**Kick-off: hand-launched survey drone**

Our customer maps farmland and quarries with its own field crews, and repairs its aircraft in its own depot. It needs a 3D-printed fixed-wing drone that one person can carry to a field, throw, and recover without a runway. We plan for 100 aircraft a year. Which printing process to use, and what is better not printed, is open.

**Payload.** The survey camera is fixed: 200 g, looking straight down, body 50 × 50 × 48 mm, lens 73 mm deep from the camera's back, four M3 threads on a 36 mm square in that back. The crew also needs a live forward view, telemetry and satellite positioning.

**Flight**
- At least 40 minutes in the air with a fifth of the battery left.
- Control up to 25 m/s, and pull-ups of 4 g.
- The crews' chargers serve 14.8 V lithium packs. Full drive power is 480 W.

**Handling**
- Aim for 2.4 kg ready to fly. 3.2 kg is the most that we will ask anyone to throw.
- Span up to 2.2 m. For the car, no piece may be longer than 1.4 m, and no wing piece longer than 1 m.
- The battery is changed without tools.
- The crew must be able to hold the propeller safe from outside the closed aircraft.

**Landing and weather**
- It lands on its belly on grass or stubble, at up to 10 g. Neither propeller nor camera may touch level ground.
- It is built at 20 °C and may reach 60 °C in the sun. Controls must stay free.
- Grass is often wet. It need not fly in rain.

**Repair.** A damaged wing, tail, nose or motor must come off with hand tools, with nothing cut and no glue broken.

The designer's answer:

Places are in mm: x aft from the nose tip, y to the right, z up from the belly skid.

## What the throw, the pull-up and the landing ask

**1. Design for 2.9 kg, not for the 2.4 kg goal.** The pieces add up to an estimated 2.76 kg, and wires and glue add 0.13 kg. Weight is 28.4 N, a 4 g pull-up needs 114 N of lift, and a 10 g landing gives 285 N.

**2. Span 1,910 mm, wing area 0.43 m².** With a lift coefficient of 1.3, stall comes at √(2 × 28.4 / (1.225 × 0.43 × 1.3)) = 9.1 m/s, within reach of a throw into a light wind. The full 2.2 m span would lower that, but each panel starts 74 mm from the centreline and would be 1,026 mm long, too long for the car. Here a panel is 881 mm.

## A propeller that never meets the ground

**3. One pusher propeller behind the wing.** A 250 mm propeller on the nose, whose centre is at z 68, would reach 57 mm below the belly. Behind the wing its axis is at z 207, so the tips stay about 70 mm up, even when the aircraft rests back on its tail skid, and the nose is free for cameras.

**4. One boom under the propeller disc.** Twin booms would have to pass outside the 125 mm radius, and so be fixed to the removable wings. The single carbon tube, 16 × 15 mm, lies at z 54. The blade tips clear its socket by 15 mm. At 10 g the 0.28 kg tail gives 27 N × 0.47 m = 13 N m, or 140 MPa in the tube (section modulus 91 mm³).

## Thin shells that can be printed and joined

**5. Sintered PA12 shells.** The wing segments print standing on their inner ribs, so every further rib is a flat ceiling. Filament would need supports inside a closed panel. Powder carries the ribs and runs out through their windows. Moulded foam would need tools that 100 aircraft hardly use. Wing skins are 0.7 mm (0.78 in the tips), because each further 0.1 mm adds about 80 g (0.81 m² of skin). Most of the pod has 0.8 mm.

**6. One round fit at each pegged seam.** Sintered pieces shrink unlike. One peg in a round hole, or the spar, places the seam. The other 3 mm pegs lie in slots 4.2 mm long that point at that fit.

## Wings that come off with two screws

**7. Tube in tube.** A 12 × 10 mm carbon spar, 570 mm long, is glued into each panel. A 9.9 × 8 mm joiner, 500 mm long, slides into both spars through the pod. A spar in one piece across both wings would be about 1.3 m long. At 4 g a panel lifts 57 N less 15 N of its own weight: 42 N × 0.36 m = 15 N m, or 275 MPa in the joiner (55 mm³). Carbon tube with lengthwise fibres bears 600 MPa or more, and the order must name such tube; the glued joints need a test.

**8. Only the joiner places a wing along x.** Tabs, wing screws and the 6 mm rear joiner have 0.9 mm each way, so they don't fight it. A ring on the joiner, shut in between pod and left wing, keeps it centred.

## Control surfaces that stay free in the sun

**9. Each surface turns on a 2 mm carbon rod** in bearings drilled to 2.05 mm. Nylon grows and carbon hardly does: a 295 mm aileron gains 1.3 mm over 40 K, so it has 1.5 mm at its outer end. The elevator has the same gap at each tip. The rudder gains 0.7 mm and has 0.5 mm at each end.

**10. Four equal 12 g servos.** A 13 mm arm and a 19.5 mm horn turn the rated 0.25 N m into about 0.37 N m at the surface. With full dynamic pressure at 25 m/s (383 Pa) on the whole surface, the needs are:

| Surface | Travel | Needed |
|---|---|---|
| Aileron | ±20° | 0.10 N m |
| Elevator, both halves | ±20° | 0.20 N m |
| Rudder | ±25° | 0.04 N m |

At neutral, a stalled servo (0.35 N m) puts 27 to 29 N on a pushrod, and up to 23 MPa into the horn's tongue. At the ends of travel this grows to 43 N and about 35 MPa at most. Sintered PA12 bears about 48 MPa when cool but clearly less at 60 °C, so the tongue must be widened unless its warm strength proves enough.

## Turning 480 W into thrust

**11. Direct drive.** 480 W at 14.8 V is 32 A; controller (50 A), plugs and pack (60 A each) all exceed it. The 900 rpm/V motor should reach 11,000 rpm on a 10 × 6 inch propeller. At 0.35 N m that is 400 W at the shaft, and a pitch speed of 28 m/s. The motor's own bearings carry the propeller. Static thrust is estimated at 18 N, 0.63 of the weight.

**12. A milled aluminium mount.** Warm nylon would creep under screw preload. Three radial screws clamp brass sleeves against the mount instead, and thrust presses it onto shoulders in the fairing.

## Camera, battery and balance in one pod

**13. The camera hangs in the nose** above a glass window whose middle is recessed 7.6 mm from the belly, out of the grass. The battery lies behind it, between a beam of the camera bracket and a padded plywood cleat. It has one place, which puts the balance near x 380, about 30% of the mean chord. At 10 g the pack pushes with 58 N; the front stop is estimated to hold 25 g. The throwing hand grips at the balance point, between two cross beams. The propeller passes it from 220 mm behind, so the flight controller must keep the motor off until it has sensed the throw and the hand is clear. The delay is to be worked out and tested, and costs some height.

**14. Energy.** Eight cells give 14.8 V × 8.2 Ah = 121 Wh. With a fifth kept and an estimated 130 W in cruise, that is 45 minutes.

**15. Hatch and side door close with spring bolts and magnets,** so no tool is needed. There is no gasket. Drains at the belly's low points and in the aerial wells let water out, and the power board is varnished.

**16. Leads.** A comb across the pod holds the leads between board and tray. Aileron leads plug together as the wings slide on. Tail leads run inside the boom to plugs clipped on the tail skid. Aerial leads hang in loops, so the hatch can be laid aside.

## Making

- Pod, wings, tail, covers, skids, horns, tray, camera bracket: sintered PA12; hinge and pin holes drilled.
- Motor mount: milled 6061. Latch bolts: turned 7075, with a milled bevel.
- Battery floor and cleat: laser-cut plywood, varnished. Pads: laser-cut foam.
- Pushrods: stainless wire with rolled threads. Latch springs: coiled stainless wire.
- Power board: two-layer FR4 with heavy copper.
- Bought: carbon tubes and rods, motor, propeller, servos, electronics, cameras, battery, screws.

## Assembly and service

1. Glue the pod segments on their pegs; fit inserts, satellite antenna, skids and boom.
2. Build the tail, slide it on the boom, fit its screw and clamp, plug its two leads and close the tail skid.
3. Slide in motor and mount; fit sleeves, screws and speed controller.
4. Fit battery floor, cleat and power board, then the avionics tray through the side opening.
5. Fit the camera bracket and close the nose with three screws.
6. Slide in the main joiner and glue in the rear one. Build each wing on its spar; slide both onto the joiners and fit two screws each.
7. Swing the battery in nose first, strap it but leave it unplugged, check the balance, close the covers. The propeller goes on last.

For repair, a wing comes off with two screws, and the nose with three and the pilot camera's lead. The motor needs its three mount screws and its phase plugs undone. The tail slides off after its skid, plugs, clamp and boom screw.

## Check against the brief

- 200 g camera, looking down: met. Its angle of view is still to be checked against the window's rim, and the window widened if the rim shows.
- Forward view, telemetry and satellite positioning: met, by a pilot's camera with a video transmitter, a 915 MHz radio and a satellite receiver on the pod.
- 40 minutes with reserve: 45 estimated; to be tested.
- 25 m/s: servo torque suffices on every surface; flight to be tested.
- 4 g: the joiner suffices by calculation; shells and glue to be tested.
- 14.8 V, 480 W: met by the ratings of pack, plugs, controller and motor, at 32 A; the power board's copper is to be tested. A full pack gives 16.8 V, so a throttle limit that keeps the motor within 480 W must still be set.
- 2.4 kg: **missed**, at an estimated 2.9 kg. The 3.2 kg limit holds on that estimate; to be weighed with the stiffer elevator, fin and skin. Question to the customer: may it stay at 2.9 kg? The skins are already thin, and a pack 0.5 kg lighter would not last 40 minutes.
- Span 1,910 mm, longest piece 1,222 mm, wing panel 881 mm: met.
- Battery without tools: met.
- Propeller held safe from outside: met, by a switch on the right wall that inhibits all outputs.
- Hand launch and 10 g landing: to be tested.
- Propeller and camera clear of level ground: met.
- Controls free at 60 °C: the end gaps exceed the growth; to be tested.
- Wet grass: to be tested.
- Wing, tail, nose and motor removable: met. The pod is glued, and is replaced whole, with its boom.

Thin skins save mass, but leave weak points that are still open. By estimate, covers yield at 22 to 27 N on a latch knob against its stop, the elevator at 11 N on its free end, and the fin bears about 14 N on a tail tip. Some pod and wing skin bears less than a 20 N thumb, and must get ribs or a thicker wall there. All these need handling tests and a warning to crews. A bent elevator or a cracked fin can bring the aircraft down on someone, so both must be stiffened to bear 20 N at those points. Skins and ribs are to be worked out, and the balance checked again for the weight added at the tail.

The model below still lacks the delayed motor start, the throttle limit, the stiffer elevator, fin and skin, and the unplugged battery in its order of assembly. All four hold up its release, and the customer's answer about weight is still to come.

design.py (build123d, millimetres) builds the pieces and their assembly, and ends with product, the parts list, where each made piece names the folder of its shop programs. Its other words: bodies: what moves as one, the first standing still; joins: how the copies of a body hold; joints: a tree, each at 0 in the pose drawn; stops: copies that meet at the end of a range; loops: pins that close a linkage; springs: their two ends; cables: drawn only; order: each copy with the way it comes from, and how far; show: about six seconds of the product at work; yearly: how many are made in a year; spec: the ratings, loads, sizes and flows of such a product; drives: what moves each axis; tools: tool points with their payload; balances: it walks, flies, swims or balances. Part 1 of 4:

FILE: design.py
"""Printed fixed-wing survey drone. x runs aft from the nose tip, y to the right wing, z up from the skid."""
import math
from bisect import bisect
from functools import cache

from build123d import *


# ---------------------------------------------------------------- skins and fits
SKIN, TIP_SKIN, CAP_SKIN = 0.7, 0.78, 0.95
POD_WALL = 0.8
RIB, ROOT_RIB = 0.8, 1.2
WING_RIM, TAIL_RIM = 2.6, 2.2  # what a rib's windows leave along the skin
EDGE = 1.0  # thickness of every trailing edge
FIT = 0.2  # play of printed bores and pockets
LEAD_IN = 0.4
PEG_D, PEG_L = 3, 2.5  # locating pegs at the glued seams
PEG_FLOAT = 0.5  # one peg or the spar places a seam; the other pegs lie in slots that point at it, with this much more room each way

# ---------------------------------------------------------------- pod
# x, half width, bottom, top, height of the widest line, fullness above and below it
POD = [
    (0, 14, 54, 82, 68, 2, 2),
    (8, 24, 44, 93, 68, 2, 2),
    (25, 39, 30, 112, 69, 2.1, 2.1),
    (50, 53, 17, 134, 71, 2.3, 2.2),
    (75, 62, 9, 151, 73, 2.5, 2.4),
    (100, 67.5, 4.5, 163, 75, 2.7, 2.5),
    (155, 71, 1.5, 180, 82, 2.7, 2.9),
    (210, 72, 1.5, 195, 90, 2.7, 3.2),
    (304, 71, 3, 217, 103, 3.1, 3.6),
    (355, 70, 6, 227, 106, 3.4, 3.8),
    (404, 67, 10, 231, 106, 3.5, 3.8),
    (455, 57, 17, 224, 104, 3.5, 3.8),
    (504, 40, 26, 213, 102, 3.5, 3.6),
    (540, 23, 35, 206, 102, 3.2, 3.2),
    (563, 10, 44, 202, 102, 3, 3),
]
BOOM_SOCKET = [
    (525, 22, 34, 108, 54, 2, 2),
    (560, 18, 36.5, 92, 54, 2, 2),
    (576, 15.5, 38.5, 79, 54, 2, 2),
    (590, 14, 40, 70, 54, 2, 2),
    (602, 13, 41, 67, 54, 2, 2),
    (615, 12, 42, 66, 54, 2, 2),
]
SEAMS = (100, 210, 304, 404, 504, BOOM_SOCKET[-1][0])
FRAME_T, FRAME_W = 0.8, 7  # ring frame at each seam
PEG_ANGLES = (-55, 0, -125)  # the first has the round hole
PORT_D, PORT_L, NOSE_Z = 20, 9, POD[0][4]
INLET_X, INLET_Z, INLET = 21, 66, (14, 5)
NOSE_SCREWS = [(-48, 140, 135), (48, 140, 45), (0, 9.5, -90)]  # y, z and the way the channel opens
NOSE_SEAT_X = 92
NOSE_HOLE, BRACKET_HOLE = 3.8, 3.6  # wide clearance for the M3 screws into the nose frame, whose inserts stand up to 140 apart
SKID_X, REAR_SKID_X, SKID_W, SKID_T = (115, 302), (306, 390), 30, 1.4
DRAIN_X, DRAIN_Y, DRAIN_D = (94, 204, 298, 310, 410), 18, 4  # beside the skids, where the frames dam the bilge
STRINGER_Z, GRIP_RIB = 76, 9  # height and depth of the ribs under the throwing hand
DOOR_RIBS = (349, 368, 387, 410, 433)

# ---------------------------------------------------------------- hatch, door and their latches
HATCH = [(130, 114), (292, 114), (292, 260), (80, 260)]  # side view
HATCH_R, HATCH_SEAM = 13, 206
DOOR = [(323, 44), (500, 44), (500, 140), (323, 140)]
DOOR_R = 8
COVER_GAP, LEDGE_W, LEDGE_DEPTH = 0.4, 5, 2
MAGNET_D, MAGNET_T, MAGNET_BOSS = 6, 3, 8.4
HATCH_MAGNETS = [(148, -52, 119.5), (148, 52, 119.5)]
DOOR_MAGNETS = [(334, -65, 70), (334, -65, 122)]
LATCH_Z = 96
BOLT_D, BOLT_L, BOLT_DEPTH, BOLT_TIP, BOLT_TRAVEL = 5, 39, 8, -2, 5.5
BOLT_NOSE, BOLT_HEEL = 0.3, 0.2  # chamfers
BOLT_LAND, BOLT_BEVEL, STRIKE = 0.8, 30, (1.4, 2.4)  # a cover that is pressed shut drives its bolt back by this bevel and the keeper's ramp
KEEPER_D, KEEPER_FLARE = (7.6, 5.4), 2.2  # the mouth gathers a bolt that stands 1.3 off its middle
COVER_SWING = 6
KNOB_D, KNOB_L, KNOB_AT, KNOB_HOLE = 2.5, 20, -35, 2.48
KNOB_HOLE_Z = BOLT_L + KNOB_AT - BOLT_TIP
SPRING_D, SPRING_WIRE, SPRING_COILS, SPRING_FREE, SPRING_FITTED = 4.8, 0.5, 11, 19, 15
SPRING_SEAT = BOLT_TIP - BOLT_L - SPRING_FITTED

# ---------------------------------------------------------------- aerials
ANTENNA_AT, ANTENNA_SPLAY, ANTENNA_L, ANTENNA_D = (268, 40, 187), 5.5, 187, (16, 10.5)
WELL_D, WELL_FLOOR, SMA_HOLE, SMA_THREAD = 21, 3, 6.5, 6.35  # SMA bulkhead, 1/4-36 UNS
WEEP_D = 2.5  # drains each well beside the power board
GNSS_X, GNSS_D, GNSS_H, GNSS_SCREW_Y = 474, 92, 16, 13
PEDESTAL = [(205, 28), (222, 23), (232, 22)]  # z, radius
PEDESTAL_TOP, PEDESTAL_FLOOR, STALK_H = PEDESTAL[-1][0], 2, 6
STALK_SPIGOT, STALK_BORE = 14.5, 12  # the bore passes the antenna's plug
STALK_NOTCH = (12, 4)

# ---------------------------------------------------------------- wing
# span station, leading edge, trailing edge, rise, thickness and camber as parts of the chord
WING = [
    (74, 305, 540, 0, 0.12, 0.04),
    (817, 317, 540, 0, 0.105, 0.03),
    (850, 320, 541, 1, 0.10, 0.028),
    (885, 333, 544, 4, 0.09, 0.024),
    (920, 357, 548, 13, 0.075, 0.018),
    (940, 381, 550, 21, 0.06, 0.01),
    (950, 405, 551, 25, 0.04, 0.005),
    (955, 440, 551, 27, 0.02, 0),
]
WING_Z = 198
WING_SEAMS = (WING[0][0], 342, 576, WING[1][0])
ROOT_Y, ROOT_BLEND = WING_SEAMS[0], 8
SPAR_X, SPAR_Z, SPAR_D, SPAR_BORE, SPAR_L = 372, 206.5, 12, 10, 570
SPAR_Y, GLUE_HOLE = ROOT_Y + 1, 2  # the spar bottoms in the outer segment and ends short of the root's face
SPAR_END = SPAR_Y + SPAR_L
JOINER_D, JOINER_L, COLLAR_D, COLLAR_L, COLLAR_WEB = 9.9, 500, 16.5, 5, 5
STOP_D, STOP_L = 15, 4  # a ring on the joiner, shut in between pod and left wing
WING_FLOAT = 0.9  # only the main joiner places a wing along x; all else has this much room each way
REAR_X, REAR_Z, REAR_D, REAR_L = 455, 206, 6, 220
WING_SCREWS = [(330, 210), (489, 207)]  # x and the height of the head's seat
WING_SCREW_Y, TAB_W, TAB_T, TAB_ROOF = 81, 11, 5.5, 1.5
PLUG_X, PLUG_Z, PLUG_W, PLUG_H = 392, 207, 12, 7
WING_WINDOWS = [(300, 363), (381, 449), (461, 485)]
TAPE_W = 24

# ---------------------------------------------------------------- boom and tail
BOOM_Z, BOOM_D, BOOM_X, BOOM_L = BOOM_SOCKET[0][4], 16, 506, 570
BOOM_END = BOOM_X + BOOM_L
BOOM_BORE = 15
BOOM_KEY, BOOM_PIN_X = (3, 7), BOOM_END - 7  # a slot and a hole in one line under the boom set the tail square to the wing
CLAMP_X, CLAMP_Z, CLAMP_HALF, CLAMP_SEAT, SLIT, SLIT_END = 952, 42.6, 7, 5, 1.2, 985  # the sleeve's mouth is a slit clamp
PIN_SEAT = 41.3
SLEEVE = [(940, 10), (950, 13), (966, 14.5), (1080, 14.5), (1150, 14), (1184, 13)]  # x, radius
SLEEVE_RIDGE, FIN_BLEND = (3, 2.5), 5
TAIL_SKID_X, TAIL_SKID_W, TAIL_SKID_Z, TAIL_SKID_T = (BOOM_END + 2, SLEEVE[-1][0]), (19, 15), 43.5, 1.5  # it is also the cover of the tail's plugs
TAIL_SKID_SCREWS, TAIL_HATCH, KEEL, TAIL_PLUG_X = (1082, 1144), (1085, 1141, 14), (1149, 1172, 5, 5), 1102  # keel: from, full depth at, depth, width
CONDUIT_D, CONDUIT = 10, ((1056, 0.5, 179), (1080, 0, 98))  # leads the rudder servo's plug down to that cover
FIN = [(58, 973, 1155, 0, 0.11, 0), (324, 1071, 1167, 0, 0.11, 0), (332, 1075, 1167, 0, 0.10, 0), (337, 1081, 1168, 0, 0.07, 0), (339, 1092, 1168, 0, 0.03, 0)]
TAIL = [(0, 1078, 1222, 0, 0.09, 0), (268, 1083, 1189, 0, 0.09, 0), (276, 1090, 1189, 0, 0.085, 0), (282, 1108, 1190, 0, 0.07, 0), (286, 1140, 1191, 0, 0.04, 0)]
TAIL_Z, STUB_Y = 131, 45
FIN_TOP, TAIL_END = FIN[1][0], TAIL[1][0]
TAIL_SPAR_X, TAIL_SPAR_D, TAIL_SPAR_L = 1114, 6, 440
FIN_SPAR_X, FIN_SPAR_D, FIN_SPAR_Z = 1100, 4, 100
FIN_SPAR_L, FIN_RIBS, FIN_WINDOWS, FIN_PEG_X = 228, (FIN_SPAR_Z, 157, 225, 275), [(970, 1094), (1106, 1115)], 1121
TAIL_WINDOWS, TAIL_PEG_X = [(1070, 1108), (1120, 1140)], 1146
CROSS_WEB_X, CROSS_WEB = 1105, 1  # a web fills the cross of fin and stubs from rib to rib, so the tailplane can't rock
CROSS_WALL_X, CROSS_HOLE = (1092, 1125), 8  # here the fin's skins run on through the stubs, clear of the tail spar
BULKHEAD_Z = 74  # the bulkhead at the boom's end rises into the fin's foot and stays under the servo leads

# ---------------------------------------------------------------- control surfaces and their drives
AILERON_X, AILERON_Z, AILERON_SPAN, AILERON_HORN = 497, 202, (484, 781), 595
ELEVATOR_X, ELEVATOR_HORN, HINGE_LUG = 1162, 23, 4
RUDDER_X, RUDDER_Y, RUDDER_FOOT, RUDDER_HORN = 1130, -1.8, 160, 208  # hinged close under the left skin
ROD_D, NOSE_R, HINGE_GAP, END_GAP, BEVEL = 2, 1.9, 2.5, 0.5, 32
FREE_GAP = 1.5  # at the outer ends of elevator and ailerons: nylon grows 1.2 in 268 over 40 K, carbon stays
HINGE_BORE, PIN_BORE, BEARING_L = 2.05, 1.55, 4  # drilled after sintering
ARM_R, HORN_R, LINK_T, PIN_D = 13, 19.5, 2, 1.5
HORN_SEAT, HORN_FOOT, HORN_TONGUE = 6.5, (2.5, 15), (4, 11)
AILERON_TONGUE, TAIL_TONGUE = -6.8, 0.8  # where a horn's tongue ends; the aileron's stands out on top
ROD_SEAT, THROW, RUDDER_THROW = 5, 20, 25
CLEVIS_L, CLEVIS_THREAD, PUSHROD_WIRE, PUSHROD_THREAD = 18, 7, 1.8, 10
SERVO_X, SERVO_W, SERVO_H = (-17, 6), 12, 24  # 12 g micro servo, 23 x 12 case
LUG_Z, LUG_HOLES, ARM_Z = (-7, -5), (-19.5, 8.5), 6  # lug slots for screws 28 to 30 apart
LUG_SCREWS = (LUG_HOLES[0] - 1, LUG_HOLES[1] + 1)
SERVO_LEAD, LEAD_GROOVE = (SERVO_X[0], 0, -21), 1.5
SERVO_SOCKET, SERVO_PLUG, PLUG_GRIP = (10.5, 4, 20), (8, 2.7, 14), 4  # three-pin servo connector, 2.54 pitch
POCKET_X, POCKET_Z = -25, 8  # the mated pair stands on edge under an aileron servo's cover
COVER_X, COVER_Z, COVER_T, COVER_SCREWS = (-29, 15), (-26, 13), 1, [(-20, -13), (11.5, -13)]
SERVO_PAD, SERVO_PAD_AT, SERVO_PAD_SEAT = (18, 14, 2), (sum(SERVO_X) / 2, -15), 1.4  # foam, squeezed 30% by the cover
SERVO_PILOT, SERVO_PILOT_L = 1.7, 9.5
AILERON_SERVO, RUDDER_SERVO, ELEVATOR_SERVO = (445, 203), (1076, 2.6), (1045, 84)

# ---------------------------------------------------------------- propulsion
THRUST_Z = 207
NACELLE = [(470, 12), (490, 21), (510, 24.5), (545, 25.5), (581, 25)]  # x, radius
NACELLE_WALL = 1.0
MOUNT_X, MOUNT_T, MOUNT_HUB_R, MOUNT_R, MOUNT_ARM_W, MOUNT_BORE = 560, 6, 16.5, 20.5, 8, 8
MOUNT_ARMS, MOUNT_SEAT_R, MOUNT_FILLET, MOUNT_TAP, MOUNT_DRILL = (90, 225, 315), 22.5, 2.5, 6.75, 7.5
LIMITER_D, LIMITER_HOLE = 5, 4.95  # brass sleeves take the mount screws' clamp off the nylon
MOTOR_HOLES = [(12.5, 0), (0, 9.5), (-12.5, 0), (0, -9.5)]  # M3 on the 19 x 25 motor cross
MOTOR_D, MOTOR_L, ADAPTER_L, HUB_T = 42, 29, 2, 10
# radius, chord, thickness, sweep
BLADE = [(6, 11, 7, 0), (20, 11, 5, 0), (40, 20, 3.6, 1), (62, 24, 2.8, 2), (85, 22, 2.2, 1.5), (105, 17, 1.6, 0.5), (119, 12, 1.2, -0.5), (125, 6, 0.9, -1)]
PROP_PITCH, PROP_ANGLE = 152, 11

# ---------------------------------------------------------------- inside the pod
PLY, PAD_T, POST_D, POST_FOOT, PILOT_D, PILOT_L = 3, 3, 6, 28, 2.3, 11
FLOOR_X, FLOOR_W, FLOOR_Z = (86, 289), 88, 28
FLOOR_SCREWS, FLOOR_SINK = [(140, -24), (140, 24)], 6  # sunk flush, since the battery lies over them
FLOOR_WINDOWS = [(112, 36, 54), (184, 62, 56), (253, 44, 60)]  # x, length, width
BATTERY, BATTERY_X, STRAP_X, STRAP_W, STRAP_T = (88, 75, 45), 132, (122, 158), 16, 1.2
BATTERY_FRONT, BATTERY_REAR = BATTERY_X - BATTERY[0] / 2, BATTERY_X + BATTERY[0] / 2  # the pack has one place, which gives the balance
CLEAT_X, CLEAT_H, TENON_Y, TENON_W = BATTERY_REAR + 2, 26, 35, 8
CLEAT_PAD, BATTERY_SWING = (60, 16), 20  # the pack is swung in nose first, and squeezes this pad from 3 to 2
BOARD, BOARD_R, BOARD_X, BOARD_T, SPACER_H = (66, 72), 3, 253, 1.6, 5
BOARD_HOLES = [(x, y) for x in (-28.5, 28.5) for y in (-31.5, 31.5)]
BOARD_Z = FLOOR_Z + PLY + SPACER_H
POWER_SOCKETS, POWER_PITCH = [(-17, -21), (17, -21)], 7.2  # XT60: battery, speed controller
SERVO_SOCKETS = [(28, y) for y in (-16, -4, 8, 20)]  # JST XH: rudder, left aileron, elevator, right aileron
# Every other socket has a pitch or pin count of its own, so no plug fits a wrong one
VIDEO_SOCKET, HARNESS_SOCKET, PIN_PITCH = (13, 20), (10, 31), 2.5  # JST XH
THROTTLE_SOCKET, SUPPLY_SOCKET, FINE_PITCH = (13, 11), (-12, 31), 2  # JST PH
# length, width, height and floor of a socket, and the top of its plug
XT60, XH2, XH3, XH6, WING_CONNECTOR = (16, 8, 16, 8, 24), (7.5, 5.8, 7, 2, 10), (10, 5.8, 7, 2, 10), (17.5, 5.8, 7, 2, 10), (PLUG_W, PLUG_H, 12, 5, 22)
PH2, PH6 = (6, 4.5, 6, 2, 9), (14, 4.5, 6, 2, 9)
BEAM_X, BEAM_W, BEAM_T, BEAM_WEB, PROP_Y = (340, 398), 11, 1.2, 7, 24  # two cross beams carry the tray and the grip of the throwing hand
TRAY_X, TRAY_Y, TRAY_Z, TRAY_T, TRAY_HOOK = (341, 397), 53.5, 48, 1.6, 4
TRAY_BOSS, TRAY_SCREW_Z = 6.4, 54
TRAY_SCREWS = [TRAY_X[0] - TRAY_BOSS / 2 - FIT, TRAY_X[1] + TRAY_BOSS / 2 + FIT]
TRAY_MIDDLE = sum(TRAY_X) / 2
TRAY_WINDOWS = [(0, 0, 44, 15), (0, 36, 44, 16), (0, -36, 16, 16)]  # x, y, length, width
AUTOPILOT, DAMPER = (40, 40, 16), (10, 10, 8)  # on four blocks of 0.5 N/mm it sways at 41 Hz at most; the propeller runs at 100 to 183
DAMPERS = [(x, y) for x in (-14, 14) for y in (-14, 14)]
AUTOPILOT_PORTS = [(x, y) for x in (-15, -5, 5, 15) for y in (-9, 9)]
MODULE_W, MODULE_H, TIE_W, TIE_T = 26, 11, 3, 1
RADIO, RECEIVER, VIDEO_L = (TRAY_MIDDLE, 36, 42), (TRAY_MIDDLE, -36, 24), 36  # x, y, length
TIES = [RADIO[:2], RECEIVER[:2]]
ESC, ESC_X, ESC_Z, ESC_SEAT, ESC_SCREW, ESC_LUG = (60, 26, 8), 448, 105, 2, 33.5, 1.5  # its heat sink looks through the right wall
SINK, SINK_FINS, FIN_H = (54, 21, 3), 7, 5
CAMERA, CAMERA_X, CAMERA_BACK, CAMERA_SCREWS, CAMERA_PAD = (50, 50, 48), 57, 98, 36, 1.4  # the survey camera looks straight down
CAMERA_LENS = [(26, 66), (18, 73)]  # diameter, and reach from its back
WINDOW_D, WINDOW_T, WINDOW_Z = 25, 1, 22
VIEW_CAMERA, VIEW_LENS, VIEW_EAR = (10, 19, 19), (14, 16), (1.5, 8)  # the pilot's 19 mm camera looks through the nose port
BRACKET_LUG_Y, BRACKET_LUG_Z, BRACKET_FOOT, BRACKET_WEB, GUSSET_L = 58.5, (48, 104), 4, 1.2, 30
SHELF_X, SHELF_Z, BUFFER_Z, BUFFER_RIB = 34, CAMERA_BACK + CAMERA_PAD, (40, 60), (15, 2)
COMB_X, COMB_Z, STRUT_D = 312, 104, 4.5
# y and size of each lead's slot in the cable comb
COMB = {
    "plus": (-25, 4.5), "minus": (-18, 4.5), "rudder": (-11, 3.4), "left aileron": (-5, 2), "throttle": (1, 2), "elevator": (7, 3.4),
    "right aileron": (13, 2), "supply": (20, 3), "pulses": (26, 3), "switch": (33, 2), "aerial": (39, 2), "trigger": (-32, 2),
}
SWITCH_X, SWITCH_Z, SWITCH_D = 255, 92, 8


# ================================================================ plain solids
def block(x, y, z):
    """A box from its three ranges."""
    x, y, z = sorted(x), sorted(y), sorted(z)
    return Solid.make_box(x[1] - x[0], y[1] - y[0], z[1] - z[0], Plane((x[0], y[0], z[0])))


def about(centre, size):
    return centre - size / 2, centre + size / 2


def spread(pair, by):
    return pair[0] - by, pair[1] + by


def rod(d, start, way, length):
    return Solid.make_cylinder(d / 2, length, Plane(start, z_dir=way))


def bore(d, mouth, way, depth):
    """A hole with a lead-in at its mouth."""
    lead = Solid.make_cone(d / 2 + LEAD_IN + 0.1, d / 2, LEAD_IN + 0.1, Plane(Vector(mouth) - Vector(way) * 0.1, z_dir=way))
    return rod(d, mouth, way, depth).fuse(lead)


def slab(plane, corners, thickness):
    """A flat web with those corners, half on each side of its plane."""
    outline = Wire.make_polygon([plane.from_local_coords((*corner, -thickness / 2)) for corner in corners])
    return Solid.extrude(Face(outline), plane.z_dir * thickness)


def oblong(d, mouth, way, depth, room=WING_FLOAT, along=(1, 0, 0)):
    """A hole that is drawn out to both sides, for what must float that way."""
    with BuildSketch() as outline:
        SlotCenterToCenter(2 * room, d)
    return Solid.extrude(Plane(mouth, x_dir=along, z_dir=way) * outline.face(), Vector(way) * depth)


def peg(foot, way):
    body = rod(PEG_D, Vector(foot) - Vector(way) * 0.5, way, PEG_L + 0.5)
    return body.chamfer(LEAD_IN, None, body.faces().sort_by(Axis(foot, way))[-1].edges())


X, Y, Z = Vector(1, 0, 0), Vector(0, 1, 0), Vector(0, 0, 1)
ALL = (-1500, 1500)
FLAT, HANGING = (Align.CENTER, Align.CENTER, Align.MIN), (Align.CENTER, Align.CENTER, Align.MAX)


# ================================================================ lofted forms
def blend(rows, at):
    """The row at a station, on curves that pass through the given rows and never overshoot them."""
    rates = [[(v - u) / (b[0] - a[0]) for u, v in zip(a, b)] for a, b in zip(rows, rows[1:])]
    slopes = [rates[0], *([2 * p * q / (p + q) if p * q > 0 else 0 for p, q in zip(a, b)] for a, b in zip(rates, rates[1:])), rates[-1]]
    k = min(max(bisect([r[0] for r in rows], at) - 1, 0), len(rows) - 2)
    h = rows[k + 1][0] - rows[k][0]
    t = (at - rows[k][0]) / h
    return [(1 + 2 * t) * (1 - t) ** 2 * a + t * (1 - t) ** 2 * h * p + t * t * (3 - 2 * t) * b + t * t * (t - 1) * h * q for a, b, p, q in zip(rows[k], rows[k + 1], slopes[k], slopes[k + 1])]


def stations(first, last, count, crowd=1):
    return [first + (last - first) * (k / count) ** crowd for k in range(count + 1)]


def hull_point(rows, x, angle, depth=0):
    """The point of a hull's section at an angle from +y, a depth under its surface."""
    c, s = math.cos(math.radians(angle)), math.sin(math.radians(angle))

    def surface(at):
        _, half, bottom, top, mid, above, below = blend(rows, at)
        high, n = (top - mid, above) if s > 0 else (mid - bottom, below)
        r = (abs(c) ** n + abs(s) ** n) ** (-1 / n)
        normal = Vector(0, math.copysign(abs(c) ** (n - 1), c) / half, math.copysign(abs(s) ** (n - 1), s) / high)
        return Vector(at, half * r * c, mid + high * r * s), normal.normalized()

    point, normal = surface(x)
    slope = (surface(x + 0.5)[0] - surface(x - 0.5)[0]).dot(normal)
    return point - normal * depth * math.hypot(1, slope)


def hull_section(rows, x, depth=0):
    points = [hull_point(rows, x, -90 + 360 * k / 28, depth) for k in range(28)]
    return Wire([Edge.make_spline(points, periodic=True, parameters=list(range(29)))])


def hull(rows, places, depth=0):
    return Solid.make_loft([hull_section(rows, x, depth) for x in places])


@cache
def pod_body(depth=0):
    return hull(POD, stations(SEAMS[0] - 4, POD[-1][0] - max(depth, 0), 20), depth)


def turned(profile, axis, depth=0):
    """A smooth body of revolution from (station, radius) rows along an axis."""
    plane = Plane(axis.position, x_dir=axis.direction, z_dir=Y)
    points = [plane.from_local_coords((s, blend(profile, s)[1] - depth)) for s in stations(profile[0][0], profile[-1][0], 16)]
    ends = [axis.position + axis.direction * profile[k][0] for k in (-1, 0)]
    outline = Wire([Edge.make_spline(points), *Wire.make_polygon([points[-1], *ends, points[0]], close=False).edges()])
    return Solid.revolve(Face(outline), 360, axis)


def foil_row(rows, at):
    """Straight from the first row to the second, then curving into the tip."""
    at = abs(at)
    if at > rows[1][0]:
        return blend(rows, at)
    return [a + (b - a) * (at - rows[0][0]) / (rows[1][0] - rows[0][0]) for a, b in zip(*rows[:2])]


def half_thickness(row, u):
    """NACA four-digit thickness at the part u of the chord, opened to a printable trailing edge."""
    return 5 * row[4] * (row[2] - row[1]) * (0.2969 * u**0.5 - 0.126 * u - 0.3516 * u**2 + 0.2843 * u**3 - 0.1036 * u**4) + EDGE / 2 * u


def foil_point(row, u, height):
    """The point at a height above the camber line."""
    _, front, back, rise, _, camber = row
    run = 0.4 if u < 0.4 else 0.6
    lean = math.atan(2 * camber * (0.4 - u) / run**2)
    return Vector(front + (back - front) * u - height * math.sin(lean), rise + (back - front) * camber * (1 - ((u - 0.4) / run) ** 2) + height * math.cos(lean))


def foil_section(rows, at, depth=0, round_nose=False):
    """The aerofoil in the plane z = at, x aft and y toward its upper side, a depth under its surface. Inside, a slim nose ends in a flat."""
    row, near = foil_row(rows, at), [foil_row(rows, at + step) for step in (-0.5, 0.5)]
    chord = row[2] - row[1]

    def under(run, side):
        u = max(run * run, 1e-12)
        lean = math.atan2(half_thickness(row, u + 1e-7) - half_thickness(row, u), 1e-7 * chord)
        moved = [foil_point(r, u, side * half_thickness(r, u)) for r in near]
        deep = depth * math.hypot(1, (moved[1] - moved[0]).dot(Vector(-math.sin(lean), side * math.cos(lean))))
        return u + deep * math.sin(lean) / chord, half_thickness(row, u) - deep * math.cos(lean)

    def closes(inside, outside):
        for _ in range(20):
            middle = (inside + outside) / 2
            inside, outside = (middle, outside) if under(middle, 1)[1] + under(middle, -1)[1] > 0.8 else (inside, middle)
        return inside

    def point(run, side):
        u, height = under(run, side)
        return foil_point(row, u, side * height) + Z * at

    if depth <= 0 or round_nose:
        runs = stations(0, closes(0.55, 1) if depth > 0 else 1, 14)
        points = [point(t, 1) for t in runs[::-1]] + [point(t, -1) for t in runs[1:]]
        return Wire([Edge.make_spline(points, parameters=list(range(len(points)))), Edge.make_line(points[-1], points[0])])
    runs = stations(closes(0.55, 0), closes(0.55, 1), 14)
    upper, lower = [point(t, 1) for t in runs[::-1]], [point(t, -1) for t in runs]
    sides = [Edge.make_spline(side, parameters=list(range(len(side)))) for side in (upper, lower)]
    return Wire([sides[0], Edge.make_line(upper[-1], lower[0]), sides[1], Edge.make_line(lower[-1], upper[0])])


def foil(rows, plane, places, depth=0):
    return Solid.make_loft([plane * foil_section(rows, at, depth) for at in places], ruled=len(places) < 4)


# The left wing and the left tailplane run along their plane's z.
WING_PLANE = Plane((0, 0, WING_Z), x_dir=X, z_dir=-Y)
TAIL_PLANE = Plane((0, 0, TAIL_Z), x_dir=X, z_dir=-Y)
THRUST_AXIS, BOOM_AXIS, GNSS_AXIS = Axis((0, 0, THRUST_Z), X), Axis((0, 0, BOOM_Z), X), Axis((GNSS_X, 0, 0), Z)


def winged_body(depth=0):
    """The pod with the wing's root section carried across it and blended in."""
    section = Solid.extrude(Face(WING_PLANE * foil_section(WING, ROOT_Y, depth, round_nose=True)), Y * 2 * ROOT_Y)
    body = pod_body(depth).fuse(section)
    body = body.fillet(ROOT_BLEND + depth, [edge for edge in new_edges(pod_body(depth), section, combined=body) if edge.length > 100])
    return body & block(ALL, about(0, 2 * (ROOT_Y - ROOT_RIB)), ALL) if depth else body


@cache
def pod_skin():
    with BuildPart() as skin:
        add(winged_body())
        add(turned(NACELLE, THRUST_AXIS))
        add(turned(PEDESTAL, GNSS_AXIS))
        add(hull(BOOM_SOCKET, stations(BOOM_SOCKET[0][0], SEAMS[-1], 9)))
    return skin.part


@cache
def pod_room():
    with BuildPart() as room:
        add(winged_body(POD_WALL))
        add(turned(NACELLE, THRUST_AXIS, NACELLE_WALL))
        add(turned([(z - PEDESTAL_FLOOR, r) for z, r in PEDESTAL], GNSS_AXIS, 1.2))
        add(hull(BOOM_SOCKET, stations(BOOM_SOCKET[0][0], SEAMS[-1] - 10, 8), 1.2))
    return room.part


# ================================================================ pod
def side_prism(corners, radius, grow, across):
    """A side view with rounded corners, grown all round and drawn across the pod."""
    with BuildSketch() as outline:
        Polygon(*corners, align=None)
        fillet(outline.vertices(), radius)
        if grow:
            offset(amount=grow)
    return Solid.extrude(Plane.XZ.offset(-across[0]) * outline.face(), Y * (across[1] - across[0]))


def hatch_prism(grow):
    return side_prism(HATCH, HATCH_R, grow, (-100, 100))


def door_prism(grow):
    return side_prism(DOOR, DOOR_R, grow, (-100, -15))


def latch_plane(near, edge, across):
    """On a cover's rear edge: x the way the bolt shoots, z out of the pod."""
    way = (edge - near).normalized()
    return Plane(edge, x_dir=way, z_dir=way.cross(across))


HATCH_LATCH = latch_plane(*(hull_point(POD, HATCH[1][0] + x, 90) for x in (SPRING_SEAT, 0)), Y)
DOOR_LATCH = latch_plane(*(Vector(DOOR[1][0] + x, -blend(POD, DOOR[1][0] + x)[1], LATCH_Z) for x in (SPRING_SEAT, 0)), Z)
LATCHES = [HATCH_LATCH, DOOR_LATCH]
ESC_ENDS = [Vector(ESC_X + x, blend(POD, ESC_X + x)[1], ESC_Z) for x in about(0, ESC[0])]
ESC_PLANE = latch_plane(*ESC_ENDS, -Z).shift_origin((ESC_ENDS[0] + ESC_ENDS[1]) / 2).offset(-ESC_SEAT)
ANTENNAS = [Pos(ANTENNA_AT[0], side * ANTENNA_AT[1], ANTENNA_AT[2]) * Rot(-side * ANTENNA_SPLAY, 0, 0) for side in (-1, 1)]
MOUNT_PLANE = Plane((MOUNT_X, 0, THRUST_Z), x_dir=Y, z_dir=X)
MOUNT_PADS = [MOUNT_PLANE.location * Rot(0, 0, angle) for angle in MOUNT_ARMS]
BOARD_POSTS = [(BOARD_X + x, y) for x, y in BOARD_HOLES]
SWITCH_Y = round(blend(POD, SWITCH_X)[1] + 0.6, 1)


def latch_housing(plane):
    ends = (SPRING_SEAT - 1.5, -LEDGE_W - 1.5)
    return plane * block(ends, about(0, KNOB_D + 2.7), (-BOLT_DEPTH, 8)).fuse(rod(BOLT_D + 2.4, (ends[0], 0, -BOLT_DEPTH), X, ends[1] - ends[0]))


def latch_ways(plane):
    """The bolt's bore, the slot whose ends stop the knob, and the shallow groove behind it."""
    with BuildPart() as ways:
        with BuildSketch(Plane.XY.offset(-BOLT_DEPTH)):
            with Locations((KNOB_AT - BOLT_TRAVEL / 2, 0)):
                RectangleRounded(BOLT_TRAVEL + KNOB_D + 0.1, KNOB_D + 0.5, 1)
        extrude(amount=KNOB_L)
        add(block((KNOB_AT - 1, -13), about(0, KNOB_D + 1), (-1.6, 8)))
        add(rod(BOLT_D + 0.4, (SPRING_SEAT, 0, -BOLT_DEPTH), X, -SPRING_SEAT - LEDGE_W - 1))
    return plane * ways.part


def keeper(plane):
    return plane * block((-LEDGE_W - 0.2, 0.5), about(0, KEEPER_D[0] + 2.4), (-BOLT_DEPTH - KEEPER_D[0] / 2 - 1.2, 8))


def keeper_ways(plane):
    """The bolt's flared bore, and the ramp that it meets when the cover is pressed shut."""
    face, top = -LEDGE_W - 0.2, -POD_WALL - FIT
    with BuildPart() as flare:
        with BuildSketch():
            Polygon((face - 0.3, 0), (face - 0.3, KEEPER_D[0] / 2), (face, KEEPER_D[0] / 2), (face + KEEPER_FLARE, KEEPER_D[1] / 2), (BOLT_TIP + 1.2, KEEPER_D[1] / 2), (BOLT_TIP + 1.2, 0), align=None)
        revolve(axis=Axis.X)
    low, high = (face - STRIKE[0] / 4, top - 1.25 * STRIKE[1]), (face + 1.5 * STRIKE[0], top + STRIKE[1] / 2)
    return [plane.location * Pos(0, 0, -BOLT_DEPTH) * flare.part, plane * slab(Plane.XZ, [low, high, (low[0], high[1])], BOLT_D + 2)]


def frame_passage(x):
    """What the ring frame at a seam leaves open; the last one carries the boom."""
    passage = Solid.extrude(Face(hull_section(POD, x, FRAME_W)).moved(Pos(-3, 0, 0)), X * 6)
    if x == SEAMS[4]:
        passage = passage.cut(block(ALL, ALL, (0, BOOM_Z + BOOM_D))).fuse(rod(BOOM_D - 3, (x - 3, 0, BOOM_Z), X, 6))
    return passage


def peg_places(x):
    return [hull_point(POD, x, angle, FRAME_W / 2 + 0.4) for angle in PEG_ANGLES]


def peg_slot(place, way, along=X):
    return oblong(PEG_D + FIT, place, way, PEG_L + 0.5, PEG_FLOAT, along)


def peg_holes(places, way):
    """A round hole for the first peg, and slots that point at it for the others, so that two pieces may shrink unlike."""
    first, *others = map(Vector, places)
    return [rod(PEG_D + FIT, first, way, PEG_L + 0.5), *(peg_slot(p, way, first - p) for p in others)]


def posts(places, top):
    """Screw posts, with crossed gussets that spread their load over the skin."""
    with BuildPart() as post:
        for plane in (Plane.XZ, Plane.YZ):
            with BuildSketch(plane):
                Polygon((-POST_FOOT / 2, -5), (POST_FOOT / 2, -5), (POST_D / 2 - 0.5, top - 2), (0.5 - POST_D / 2, top - 2), align=None)
            extrude(amount=0.45, both=True)
        add(rod(POST_D, (0, 0, -5), Z, top + 5))
    return [Pos(x, y) * post.part for x, y in places]


def cross_beam(x):
    """A T-section from wall to wall, propped twice on the belly."""
    return [
        block(about(x, BEAM_W), (-80, 80), (TRAY_Z - BEAM_T, TRAY_Z)),
        block(about(x, FRAME_T), (-80, 80), (TRAY_Z - BEAM_T - BEAM_WEB, TRAY_Z - 0.5)),
        *(rod(3, (x, y, 0), Z, TRAY_Z - 0.5) for y in (-PROP_Y, PROP_Y)),
    ]


def tray_seats():
    """On each beam, a boss for a screw at the door's side and a hook over the tray's far corner."""
    seats = []
    for x, edge, inward in zip(TRAY_SCREWS, TRAY_X, (1, -1)):
        foot, far = TRAY_Z - 0.5, (TRAY_Y - TRAY_HOOK, TRAY_Y + 1.5)
        hook = block((edge - 2 * inward, edge + TRAY_HOOK * inward), far, (foot, TRAY_Z + TRAY_T + 1.5))
        seats += [
            rod(TRAY_BOSS, (x, -TRAY_Y, TRAY_SCREW_Z), Y, 10),
            block(about(x, 3), (-TRAY_Y, 10 - TRAY_Y), (foot, TRAY_SCREW_Z)),
            hook.cut(block(spread(TRAY_X, FIT), (0, TRAY_Y + 0.4), (TRAY_Z, TRAY_Z + TRAY_T + FIT / 2))),
        ]
    return seats


def drains(first, last):
    return [rod(DRAIN_D, (x, y, -1), Z, blend(POD, x)[2] + 7) for x in DRAIN_X if first < x < last for y in (-DRAIN_Y, DRAIN_Y)]


def cable_comb():
    """A strut with a plate on it, into whose keyhole slots the leads are pressed."""
    ends = [y for y, _ in COMB.values()]
    with BuildPart() as comb:
        with BuildSketch(Plane.YZ.offset(COMB_X)):
            with Locations(((min(ends) + max(ends)) / 2, COMB_Z - 1)):
                Rectangle(max(ends) - min(ends) + 10, 10)
            for y, d in COMB.values():
                with Locations((y, COMB_Z)):
                    Circle(d / 2 + FIT, mode=Mode.SUBTRACT)
                    Rectangle(0.75 * d, 5, align=(Align.CENTER, Align.MIN), mode=Mode.SUBTRACT)
        extrude(amount=1, both=True)
        add(rod(STRUT_D, (COMB_X, -80, COMB_Z - 6), Y, 160))
    return comb.part


def pilots(places, top):
    return [bore(PILOT_D, (x, y, top), -Z, PILOT_L) for x, y in places]


def pod_segment(k, solid=(), opening=None):
    """The shell from one seam to the next. solid: bosses that stay in the room; opening: a cover's outline, which gets a ledge."""
    first, last = SEAMS[k : k + 2]
    seams = [x for x in (first, last) if x != SEAMS[-1]]
    with BuildPart() as room:
        add(pod_room())
        add(block((first + FRAME_T, last - FRAME_T), ALL, ALL), mode=Mode.INTERSECT)
        add([frame_passage(x) for x in seams])
        if opening:
            add(opening(2.5).cut(pod_body(LEDGE_DEPTH)), mode=Mode.SUBTRACT)
        for boss in solid:
            add(boss, mode=Mode.SUBTRACT)
    with BuildPart() as segment:
        add(pod_skin())
        add(block((first, last), ALL, ALL), mode=Mode.INTERSECT)
        add(room.part, mode=Mode.SUBTRACT)
        if opening:
            add(opening(-LEDGE_W).cut(*solid), mode=Mode.SUBTRACT)
            add(opening(0).cut(pod_body(POD_WALL + FIT)), mode=Mode.SUBTRACT)
        add(peg_holes(peg_places(first), X) + drains(first, last), mode=Mode.SUBTRACT)
        if last in seams:
            add([peg(p, X) for p in peg_places(last)])
    return segment.part


def cover(outline, solid):
    """A piece of the pod's skin with its bosses."""
    with BuildPart() as shell:
        add(pod_body())
        add(outline(-COVER_GAP), mode=Mode.INTERSECT)
        add(pod_body(POD_WALL).cut(*solid), mode=Mode.SUBTRACT)
    return shell.part


def magnet_pockets(places, way):
    return [rod(MAGNET_D + 0.1, p, way, MAGNET_T) for p in places]


def magnet_lugs(way):
    """Lugs that reach in from both walls, above or below the hatch's magnet faces."""
    return [block(about(x, MAGNET_BOSS), (y - math.copysign(MAGNET_BOSS / 2, y), 2 * y), (z, z + way * (MAGNET_T + 1.2))) for x, y, z in HATCH_MAGNETS]


def screw_channel(y, z, angle, width, end):
    """Runs along x to a nose screw's seat, open to the outside."""
    with BuildSketch() as channel:
        with Locations(Pos(y, z) * Rot(0, 0, angle) * Pos(10, 0)):
            SlotCenterToCenter(20, width)
    return Solid.extrude(Plane.YZ * channel.face(), X * end)


BRACKET_LUGS = [(side * BRACKET_LUG_Y, z) for z in BRACKET_LUG_Z for side in (-1, 1)]


def make_nose_cone():
    """Holds the pilot's camera between two ears behind its port, and the survey camera's window in its belly."""
    base, cheek, (ear_t, ear_h) = SEAMS[0], VIEW_CAMERA[1] / 2, VIEW_EAR
    ears = [block((0, INLET_X + ear_h / 2), (side * cheek, side * (cheek + ear_t)), about(NOSE_Z, ear_h)) for side in (-1, 1)]
    collars = [rod(PORT_D + 2 * POD_WALL, (0, 0, NOSE_Z), X, PORT_L), rod(WINDOW_D + 1.8, (CAMERA_X, 0, 0), Z, WINDOW_Z + WINDOW_T)]
    with BuildPart() as room:
        add(hull(POD, stations(2, base - FRAME_T, 10, 1.4), POD_WALL + 0.1))
        add(frame_passage(base))
        add([rod(10, (base - 3, y, z), X, 6) for y, z in BRACKET_LUGS])
        add([screw_channel(*screw, 8.6, base + 5) for screw in NOSE_SCREWS] + ears + collars, mode=Mode.SUBTRACT)
    with BuildPart() as cone:
        add(hull(POD, stations(0, base, 10, 1.4)))
        fillet(cone.faces().sort_by(Axis.X)[0].edges(), 2)
        with BuildSketch(Plane.XZ.offset(-20)):  # cooling air inlets, which also pass the driver to the camera's screws
            with Locations((INLET_X, INLET_Z)):
                SlotOverall(*INLET, rotation=90)
        inlet = extrude(amount=-40, mode=Mode.PRIVATE)
        add(room.part, mode=Mode.SUBTRACT)
        add([inlet, inlet.mirror(Plane.XZ), rod(PORT_D, (-1, 0, NOSE_Z), X, PORT_L + 2), rod(2.4, (INLET_X, -15, NOSE_Z), Y, 30)], mode=Mode.SUBTRACT)
        add([rod(WINDOW_D - 2, (CAMERA_X, 0, 0), Z, 30), rod(WINDOW_D + FIT, (CAMERA_X, 0, WINDOW_Z), Z, 5), *drains(0, base)], mode=Mode.SUBTRACT)
        add([screw_channel(*screw, 6.4, NOSE_SEAT_X) for screw in NOSE_SCREWS], mode=Mode.SUBTRACT)
        add([rod(NOSE_HOLE, (NOSE_SEAT_X - 1, y, z), X, 10) for y, z, _ in NOSE_SCREWS], mode=Mode.SUBTRACT)
        add([peg(p, X) for p in peg_places(base)])
    return cone.part


FRONT_INSERTS = [(y, z) for y, z, _ in NOSE_SCREWS] + BRACKET_LUGS


def make_pod_front():
    front = SEAMS[0]
    bosses = [rod(8, (front - 5, y, z), X, 14) for y, z in FRONT_INSERTS]
    # The bracket's four bosses stand in the ring frame, and long gussets lead their pull into the skin
    webs = [slab(Plane.XY.offset(z), [(front - 5, y), (front + 8, y), (front + GUSSET_L, math.copysign(70, y)), (front - 5, math.copysign(70, y))], 2) for y, z in BRACKET_LUGS]
    with BuildPart() as pod:
        add(pod_segment(0, bosses + webs + magnet_lugs(-1) + posts(FLOOR_SCREWS, FLOOR_Z), hatch_prism))
        add([rod(4, (front, y, z), X, 8) for y, z in FRONT_INSERTS], mode=Mode.SUBTRACT)
        add(magnet_pockets(HATCH_MAGNETS, -Z) + pilots(FLOOR_SCREWS, FLOOR_Z), mode=Mode.SUBTRACT)
    return pod.part


def make_pod_bay():
    with BuildPart() as pod:
        add(pod_segment(1, [keeper(HATCH_LATCH)] + posts(BOARD_POSTS, FLOOR_Z), hatch_prism))
        add(keeper_ways(HATCH_LATCH) + pilots(BOARD_POSTS, FLOOR_Z), mode=Mode.SUBTRACT)
        with BuildSketch(Plane.XZ.offset(-SWITCH_Y)):  # seat of the safety switch
            with Locations((SWITCH_X, SWITCH_Z)):
                Circle(SWITCH_D)
        extrude(amount=2.5)
        add(rod(SWITCH_D + FIT, (SWITCH_X, SWITCH_Y, SWITCH_Z), -Y, 5), mode=Mode.SUBTRACT)
    return pod.part


def wing_tab(screw, side):
    """Reaches into the wing root and holds the wing screw's insert."""
    x, seat = screw
    top = seat - TAB_ROOF
    with BuildPart() as tab:
        add(block(about(x, TAB_W), (side * (ROOT_Y - 4), side * (WING_SCREW_Y + 6)), (top - TAB_T, top)))
        chamfer(tab.faces().sort_by(Axis((0, 0, 0), Y * side))[-1].edges(), 0.8)
        add(rod(5, (x, side * WING_SCREW_Y, top), -Z, TAB_T), mode=Mode.SUBTRACT)
    return tab.part


def tab_backing(screw):
    """Thickens the root ribs from skin to skin behind a pair of tabs."""
    return [block(about(screw[0], TAB_W + 3), (side * (ROOT_Y - 3), side * 80), about(screw[1], 50)) for side in (-1, 1)]


def joiner_bore(d, x, z):
    return bore(d + FIT, (x, -ROOT_Y, z), Y, ROOT_Y + 1).fuse(bore(d + FIT, (x, ROOT_Y, z), -Y, ROOT_Y + 1))


def make_pod_centre():
    sleeves = [rod(SPAR_BORE + 2.4, (SPAR_X, -80, SPAR_Z), Y, 160), rod(STOP_D + 2.4, (SPAR_X, -80, SPAR_Z), Y, 80 - ROOT_Y + STOP_L + 1.6)]
    sockets = [block(about(PLUG_X, PLUG_W + 2), (side * (ROOT_Y - 10), side * 80), about(PLUG_Z, PLUG_H + 2)) for side in (-1, 1)]
    pads = [block((DOOR[0][0] - 3, x + MAGNET_BOSS / 2), (y, y + MAGNET_T + 1.2), about(z, MAGNET_BOSS)) for x, y, z in DOOR_MAGNETS]
    risers = [block((DOOR[0][0] - 3, DOOR[0][0] + LEDGE_W - 0.5), (y + 1, -80), about(z, MAGNET_BOSS)) for _, y, z in DOOR_MAGNETS]
    stringer = block(spread(SEAMS[2:4], 1), (blend(POD, sum(SEAMS[2:4]) / 2)[1] - GRIP_RIB, 80), about(STRINGER_Z, RIB))
    struts = [cable_comb(), stringer, *cross_beam(BEAM_X[0]), *cross_beam(BEAM_X[1]), *tray_seats()]
    with BuildPart() as pod:
        add(pod_segment(2, sleeves + struts + tab_backing(WING_SCREWS[0]) + sockets + pads + risers, door_prism))
        add([wing_tab(WING_SCREWS[0], side) for side in (-1, 1)])
        add([joiner_bore(SPAR_BORE, SPAR_X, SPAR_Z), bore(STOP_D + 2 * FIT, (SPAR_X, -ROOT_Y, SPAR_Z), Y, STOP_L + FIT)], mode=Mode.SUBTRACT)
        add([block(about(PLUG_X, PLUG_W + FIT), (side * (ROOT_Y - 11), side * 80), about(PLUG_Z, PLUG_H + FIT)) for side in (-1, 1)], mode=Mode.SUBTRACT)
        add(magnet_pockets(DOOR_MAGNETS, Y) + [bore(PILOT_D, (x, -TRAY_Y, TRAY_SCREW_Z), Y, PILOT_L) for x in TRAY_SCREWS], mode=Mode.SUBTRACT)
    return pod.part


def make_pod_rear():
    sleeve = rod(REAR_D + 2.2, (REAR_X, -80, REAR_Z), Y, 160)
    cradle = [  # for the speed controller
        ESC_PLANE * block(about(0, 2 * ESC_SCREW), about(0, SINK[1] + 3), (FIT / 2, 10)),
        *(ESC_PLANE * rod(5.4, (x, 0, ESC_LUG - ESC[2]), Z, 15) for x in (-ESC_SCREW, ESC_SCREW)),
    ]
    with BuildPart() as pod:
        add(pod_segment(3, [sleeve, keeper(DOOR_LATCH)] + tab_backing(WING_SCREWS[1]) + cradle, door_prism))
        add([wing_tab(WING_SCREWS[1], side) for side in (-1, 1)])
        add([joiner_bore(REAR_D, REAR_X, REAR_Z), *keeper_ways(DOOR_LATCH)], mode=Mode.SUBTRACT)
        add(ESC_PLANE * block(about(0, SINK[0] + 2 * FIT), about(0, SINK[1] + 2 * FIT), (-1, 10)), mode=Mode.SUBTRACT)
        add([ESC_PLANE * bore(SERVO_PILOT, (x, 0, ESC_LUG - ESC[2]), Z, 6) for x in (-ESC_SCREW, ESC_SCREW)], mode=Mode.SUBTRACT)
        add(bore(STALK_SPIGOT + FIT, (GNSS_X, 0, PEDESTAL_TOP), -Z, 4), mode=Mode.SUBTRACT)
        for y in (-GNSS_SCREW_Y, GNSS_SCREW_Y):
            add(rod(3.4, (GNSS_X, y, PEDESTAL_TOP), -Z, 4), mode=Mode.SUBTRACT)
            add(rod(7, (GNSS_X, y, 0), Z, 30), mode=Mode.SUBTRACT)  # drain, and the driver's way to the screw above
    return pod.part

def make_pod_tail():
    sleeve = rod(BOOM_D + 2.2, (SEAMS[4] - 5, 0, BOOM_Z), X, 130)
    pads = [pad * block((MOUNT_R + 0.1, 30), about(0, MOUNT_ARM_W + 2), (-2.5, MOUNT_T + 2)) for pad in MOUNT_PADS]
    shoulders = [pad * block((MOUNT_R - 2.5, 30), about(0, MOUNT_ARM_W + 2), (-2.5, 0)) for pad in MOUNT_PADS]
    with BuildPart() as pod:
        add(pod_segment(4, [sleeve] + pads + shoulders))
        add(bore(BOOM_D + FIT, (SEAMS[-1], 0, BOOM_Z), -X, SEAMS[-1] - BOOM_X), mode=Mode.SUBTRACT)
        add(rod(BOOM_D - 3, (SEAMS[4], 0, BOOM_Z), X, 5), mode=Mode.SUBTRACT)
        nose, key = BOOM_X + BOOM_KEY[1] - 1, (BOOM_KEY[0] - 0.1) / 2
        add(slab(Plane.XY.offset(BOOM_Z - BOOM_D / 2 + 0.3), [(BOOM_X - 1, -key), (nose - 1, -key), (nose, 0.8 - key), (nose, key - 0.8), (nose - 1, key), (BOOM_X - 1, key)], 2))
        for pad in MOUNT_PADS:
            add(pad * rod(LIMITER_HOLE, (MOUNT_R, 0, MOUNT_T / 2), X, 8), mode=Mode.SUBTRACT)
            add(pad * rod(7, (MOUNT_SEAT_R, 0, MOUNT_T / 2), X, 8), mode=Mode.SUBTRACT)
    return pod.part


HATCH_PEGS = [hull_point(POD, HATCH_SEAM, angle, 3.8) for angle in (45, 135)]


def hatch_arch():
    """The frame at which the hatch's halves are glued."""
    opening = Solid.extrude(Face(hull_section(POD, HATCH_SEAM, FRAME_W)).moved(Pos(-3, 0, 0)), X * 6)
    return block(about(HATCH_SEAM, 2 * FRAME_T), ALL, (HATCH[0][1] + LEDGE_W + 3, 300)).cut(opening)


def make_hatch_front():
    with BuildPart() as hatch:
        add(cover(hatch_prism, [hatch_arch()] + magnet_lugs(1)))
        add(block((HATCH_SEAM, 400), ALL, ALL), mode=Mode.SUBTRACT)
        add(magnet_pockets(HATCH_MAGNETS, Z), mode=Mode.SUBTRACT)
        add([peg(p, X) for p in HATCH_PEGS])
    return hatch.part


def make_hatch_rear():
    wells = [place * rod(WELL_D + 2, (0, 0, -WELL_FLOOR), Z, 40) for place in ANTENNAS]
    tie = block(about(ANTENNA_AT[0], 1.2), about(0, 2 * ANTENNA_AT[1]), (ANTENNA_AT[2] + 2, 230))  # a rib from well to well
    with BuildPart() as hatch:
        add(cover(hatch_prism, [hatch_arch(), latch_housing(HATCH_LATCH), tie] + wells))
        add(block((0, HATCH_SEAM), ALL, ALL), mode=Mode.SUBTRACT)
        add([latch_ways(HATCH_LATCH)] + peg_holes(HATCH_PEGS, X), mode=Mode.SUBTRACT)
        add([place * rod(WELL_D, (0, 0, 0), Z, 40) for place in ANTENNAS], mode=Mode.SUBTRACT)
        add([place * rod(SMA_HOLE, (0, 0, 1), -Z, 5) for place in ANTENNAS], mode=Mode.SUBTRACT)
        add([place * rod(WEEP_D, (0, side * (WELL_D / 2 - WEEP_D / 2 - 0.3), 1), -Z, 5) for side, place in zip((-1, 1), ANTENNAS)], mode=Mode.SUBTRACT)
    return hatch.part


def door_rib(plane, ends, wall):
    """A rib under the door's skin, which tapers toward its ends. wall: where the skin lies at each end, along the plane's y."""
    (a, b), (p, q) = ends, wall
    return slab(plane, [(a, p - 8), (a, p + 3.5), (a + 14, p + GRIP_RIB), (b - 14, q + GRIP_RIB), (b, q + 3.5), (b, q - 8)], RIB)


def make_side_door():
    """Ribbed inside against the thumb of the throwing hand."""
    wall, height = {x: -blend(POD, x)[1] for x in DOOR_RIBS}, spread((DOOR[0][1], DOOR[2][1]), -LEDGE_W - 1)
    ribs = [door_rib(Plane((x, 0, 0), x_dir=Z, z_dir=-X), height, (y + 1.5, y)) for x, y in wall.items()]
    ribs.append(door_rib(Plane.XY.offset(STRINGER_Z), spread((DOOR_RIBS[0], DOOR_RIBS[-1]), 8), (wall[DOOR_RIBS[0]] - 0.5, wall[DOOR_RIBS[-1]] - 2)))
    with BuildPart() as door:
        add(cover(door_prism, [*ribs, latch_housing(DOOR_LATCH)] + [rod(MAGNET_BOSS, p, -Y, 10) for p in DOOR_MAGNETS]))
        add([latch_ways(DOOR_LATCH)] + magnet_pockets(DOOR_MAGNETS, -Y), mode=Mode.SUBTRACT)
    return door.part


def skid_strip(first, last):
    with BuildPart() as skid:
        with BuildSketch(Plane.XY.offset(-5)):
            with Locations(((first + last) / 2, 0)):
                RectangleRounded(last - first, SKID_W, 8)
        extrude(amount=30)
        add(pod_body(-SKID_T), mode=Mode.INTERSECT)
        add(pod_body(-0.1), mode=Mode.SUBTRACT)
    return skid.part


def make_belly_skid():
    return skid_strip(*SKID_X)


def make_rear_skid():
    return skid_strip(*REAR_SKID_X)


def make_antenna_stalk():
    foot = PEDESTAL[-1][1]
    with BuildPart() as stalk:
        Cone(foot, foot + 3, STALK_H, align=FLAT)
        with BuildSketch(Plane.XY.offset(1.2)):
            Circle(foot - 1)
            with Locations((0, -GNSS_SCREW_Y), (0, GNSS_SCREW_Y)):
                Circle(3.5, mode=Mode.SUBTRACT)
        extrude(amount=STALK_H, mode=Mode.SUBTRACT)
        with BuildSketch():
            Circle(STALK_SPIGOT / 2)
        extrude(amount=-PEDESTAL_FLOOR)
        Hole(STALK_BORE / 2)
        with Locations((0, -GNSS_SCREW_Y), (0, GNSS_SCREW_Y)):
            Hole(1.7)
        add([block(about(0, STALK_NOTCH[0]), (side * (foot - 3), side * 30), (STALK_H - STALK_NOTCH[1], 10)) for side in (-1, 1)], mode=Mode.SUBTRACT)
    return stalk.part


def make_camera_bracket():
    """A shelf on two slanted cheeks, screwed to the nose frame at four points. The camera hangs under the shelf, the video transmitter lies on it,
    and a T-beam between the lower feet stops the battery."""
    base, top, (low, high) = SEAMS[0], SHELF_Z + TRAY_T, BRACKET_LUG_Z
    front_y, back_y = CAMERA[1] / 2 + 2, BRACKET_LUG_Y - 4.5
    run = math.hypot(base - SHELF_X, back_y - front_y)
    buffer_y = front_y + (back_y - front_y) * (BATTERY_FRONT - SHELF_X) / (base - SHELF_X)
    with BuildPart() as bracket:
        with BuildSketch(Plane.XY.offset(SHELF_Z)):
            edge = [(SHELF_X, front_y), (base, back_y), (base, BATTERY[1] / 2 + 10), (BATTERY_FRONT - 1, 20)]
            Polygon(*[(x, -y) for x, y in edge], *reversed(edge), align=None)
            with Locations((CAMERA_X, 0)):
                RectangleRounded(16, 28, 4, mode=Mode.SUBTRACT)
                with GridLocations(MODULE_W + 2, 0, 2, 1):
                    Rectangle(2, TIE_W + 1, mode=Mode.SUBTRACT)
            with Locations([(CAMERA_X + 17, side * 32) for side in (-1, 1)]):
                Circle(7, mode=Mode.SUBTRACT)
        extrude(amount=TRAY_T)
        with BuildSketch(Plane.XY.offset(CAMERA_BACK)):
            with Locations((CAMERA_X, 0)):
                with GridLocations(CAMERA_SCREWS, CAMERA_SCREWS, 2, 2):
                    Circle(4)
        extrude(amount=CAMERA_PAD)
        for side in (-1, 1):
            way = Vector(base - SHELF_X, side * (back_y - front_y))
            with BuildSketch(Plane((SHELF_X, side * front_y, 0), x_dir=way, z_dir=way.cross(Z))):
                Polygon((0, SHELF_Z - 5), (run - 16, BUFFER_Z[0]), (run - 1, BUFFER_Z[0]), (run - 1, high + 4.5), (run - 8, high + 4.5), (run - 24, top + 0.5), (0, top + 0.5), align=None)
                Polygon((17, SHELF_Z - 7), (run - 15, low + 9), (run - 11, low + 9), (run - 11, SHELF_Z - 7), align=None, mode=Mode.SUBTRACT)
            extrude(amount=BRACKET_WEB / 2, both=True)
            for z in BRACKET_LUG_Z:
                add([rod(9, (base, side * BRACKET_LUG_Y, z), -X, BRACKET_FOOT), block((base - BRACKET_FOOT, base), (side * (back_y - 3), side * BRACKET_LUG_Y), about(z, 8.6))])
        add(block((BATTERY_FRONT - BRACKET_WEB, BATTERY_FRONT), about(0, 2 * buffer_y - 0.6), (BUFFER_Z[0] + 0.5, BUFFER_Z[1])))
        rib = [(BATTERY_FRONT - BUFFER_RIB[0], 22), (BATTERY_FRONT - 7, buffer_y - 3), (base - 1, back_y - 0.5), (base - 1, BATTERY[1] / 2 + 8), (BATTERY_FRONT - 0.5, BATTERY[1] / 2 + 1)]
        add(slab(Plane.XY.offset(low), [*rib[:5], *[(x, -y) for x, y in reversed(rib)]], BUFFER_RIB[1]))
        add([rod(BRACKET_HOLE, (base, y, z), -X, BRACKET_FOOT + 1) for y, z in BRACKET_LUGS], mode=Mode.SUBTRACT)
        add([rod(3.4, (x, y, CAMERA_BACK), Z, 5) for x in about(CAMERA_X, CAMERA_SCREWS) for y in about(0, CAMERA_SCREWS)], mode=Mode.SUBTRACT)
    return bracket.part


def make_avionics_tray():
    """Slides through the door under two hooks; its flange takes two screws that face the door."""
    length = TRAY_X[1] - TRAY_X[0]
    with BuildPart() as tray:
        with BuildSketch(Plane.XY.offset(TRAY_Z)):
            with Locations((TRAY_MIDDLE, 0)):
                Rectangle(length, 2 * TRAY_Y)
            with Locations([(x, y + side * (MODULE_W + 2) / 2) for x, y in TIES for side in (-1, 1)]):
                Rectangle(TIE_W + 1, 2, mode=Mode.SUBTRACT)
            for x, y, long, wide in TRAY_WINDOWS:
                with Locations((TRAY_MIDDLE + x, y)):
                    RectangleRounded(long, wide, 4, mode=Mode.SUBTRACT)
        extrude(amount=TRAY_T)
        chamfer(tray.faces().sort_by(Axis.Y)[-1].edges().sort_by(Axis.Z)[-1], LEAD_IN)
        add([block(about(TRAY_MIDDLE, BEAM_X[1] - BEAM_X[0] - BEAM_W - 1), about(y, RIB), (TRAY_Z - 3.5, TRAY_Z)) for y in (-18, 18)])
        with BuildSketch(Plane.XZ.offset(TRAY_Y)):
            with Locations((TRAY_MIDDLE, TRAY_Z)):
                Rectangle(TRAY_SCREWS[1] - TRAY_SCREWS[0] + TRAY_BOSS, TRAY_SCREW_Z - TRAY_Z + 3.5, align=(Align.CENTER, Align.MIN))
            with Locations([(x, TRAY_SCREW_Z) for x in TRAY_SCREWS]):
                Circle(1.6, mode=Mode.SUBTRACT)
        extrude(amount=TRAY_T)
    return tray.part


# ================================================================ hinges and linkages
# A hinge's plane: z along the hinge, x aft, y toward the horn. A servo's plane: z along its shaft.
AILERON_HINGE = Plane((AILERON_X, 0, AILERON_Z), x_dir=X, z_dir=Y)
ELEVATOR_HINGE = Plane((ELEVATOR_X, 0, TAIL_Z), x_dir=X, z_dir=Y)
RUDDER_HINGE = Plane((RUDDER_X, RUDDER_Y, 0), x_dir=X, z_dir=Z)
LEFT_SERVO, RIGHT_SERVO = (Plane((AILERON_SERVO[0], side * (AILERON_HORN + ARM_Z), AILERON_SERVO[1]), x_dir=X, z_dir=Y * -side) for side in (-1, 1))
TAIL_SERVO = Plane((ELEVATOR_SERVO[0], ELEVATOR_HORN - ARM_Z, ELEVATOR_SERVO[1]), x_dir=-X, z_dir=Y)
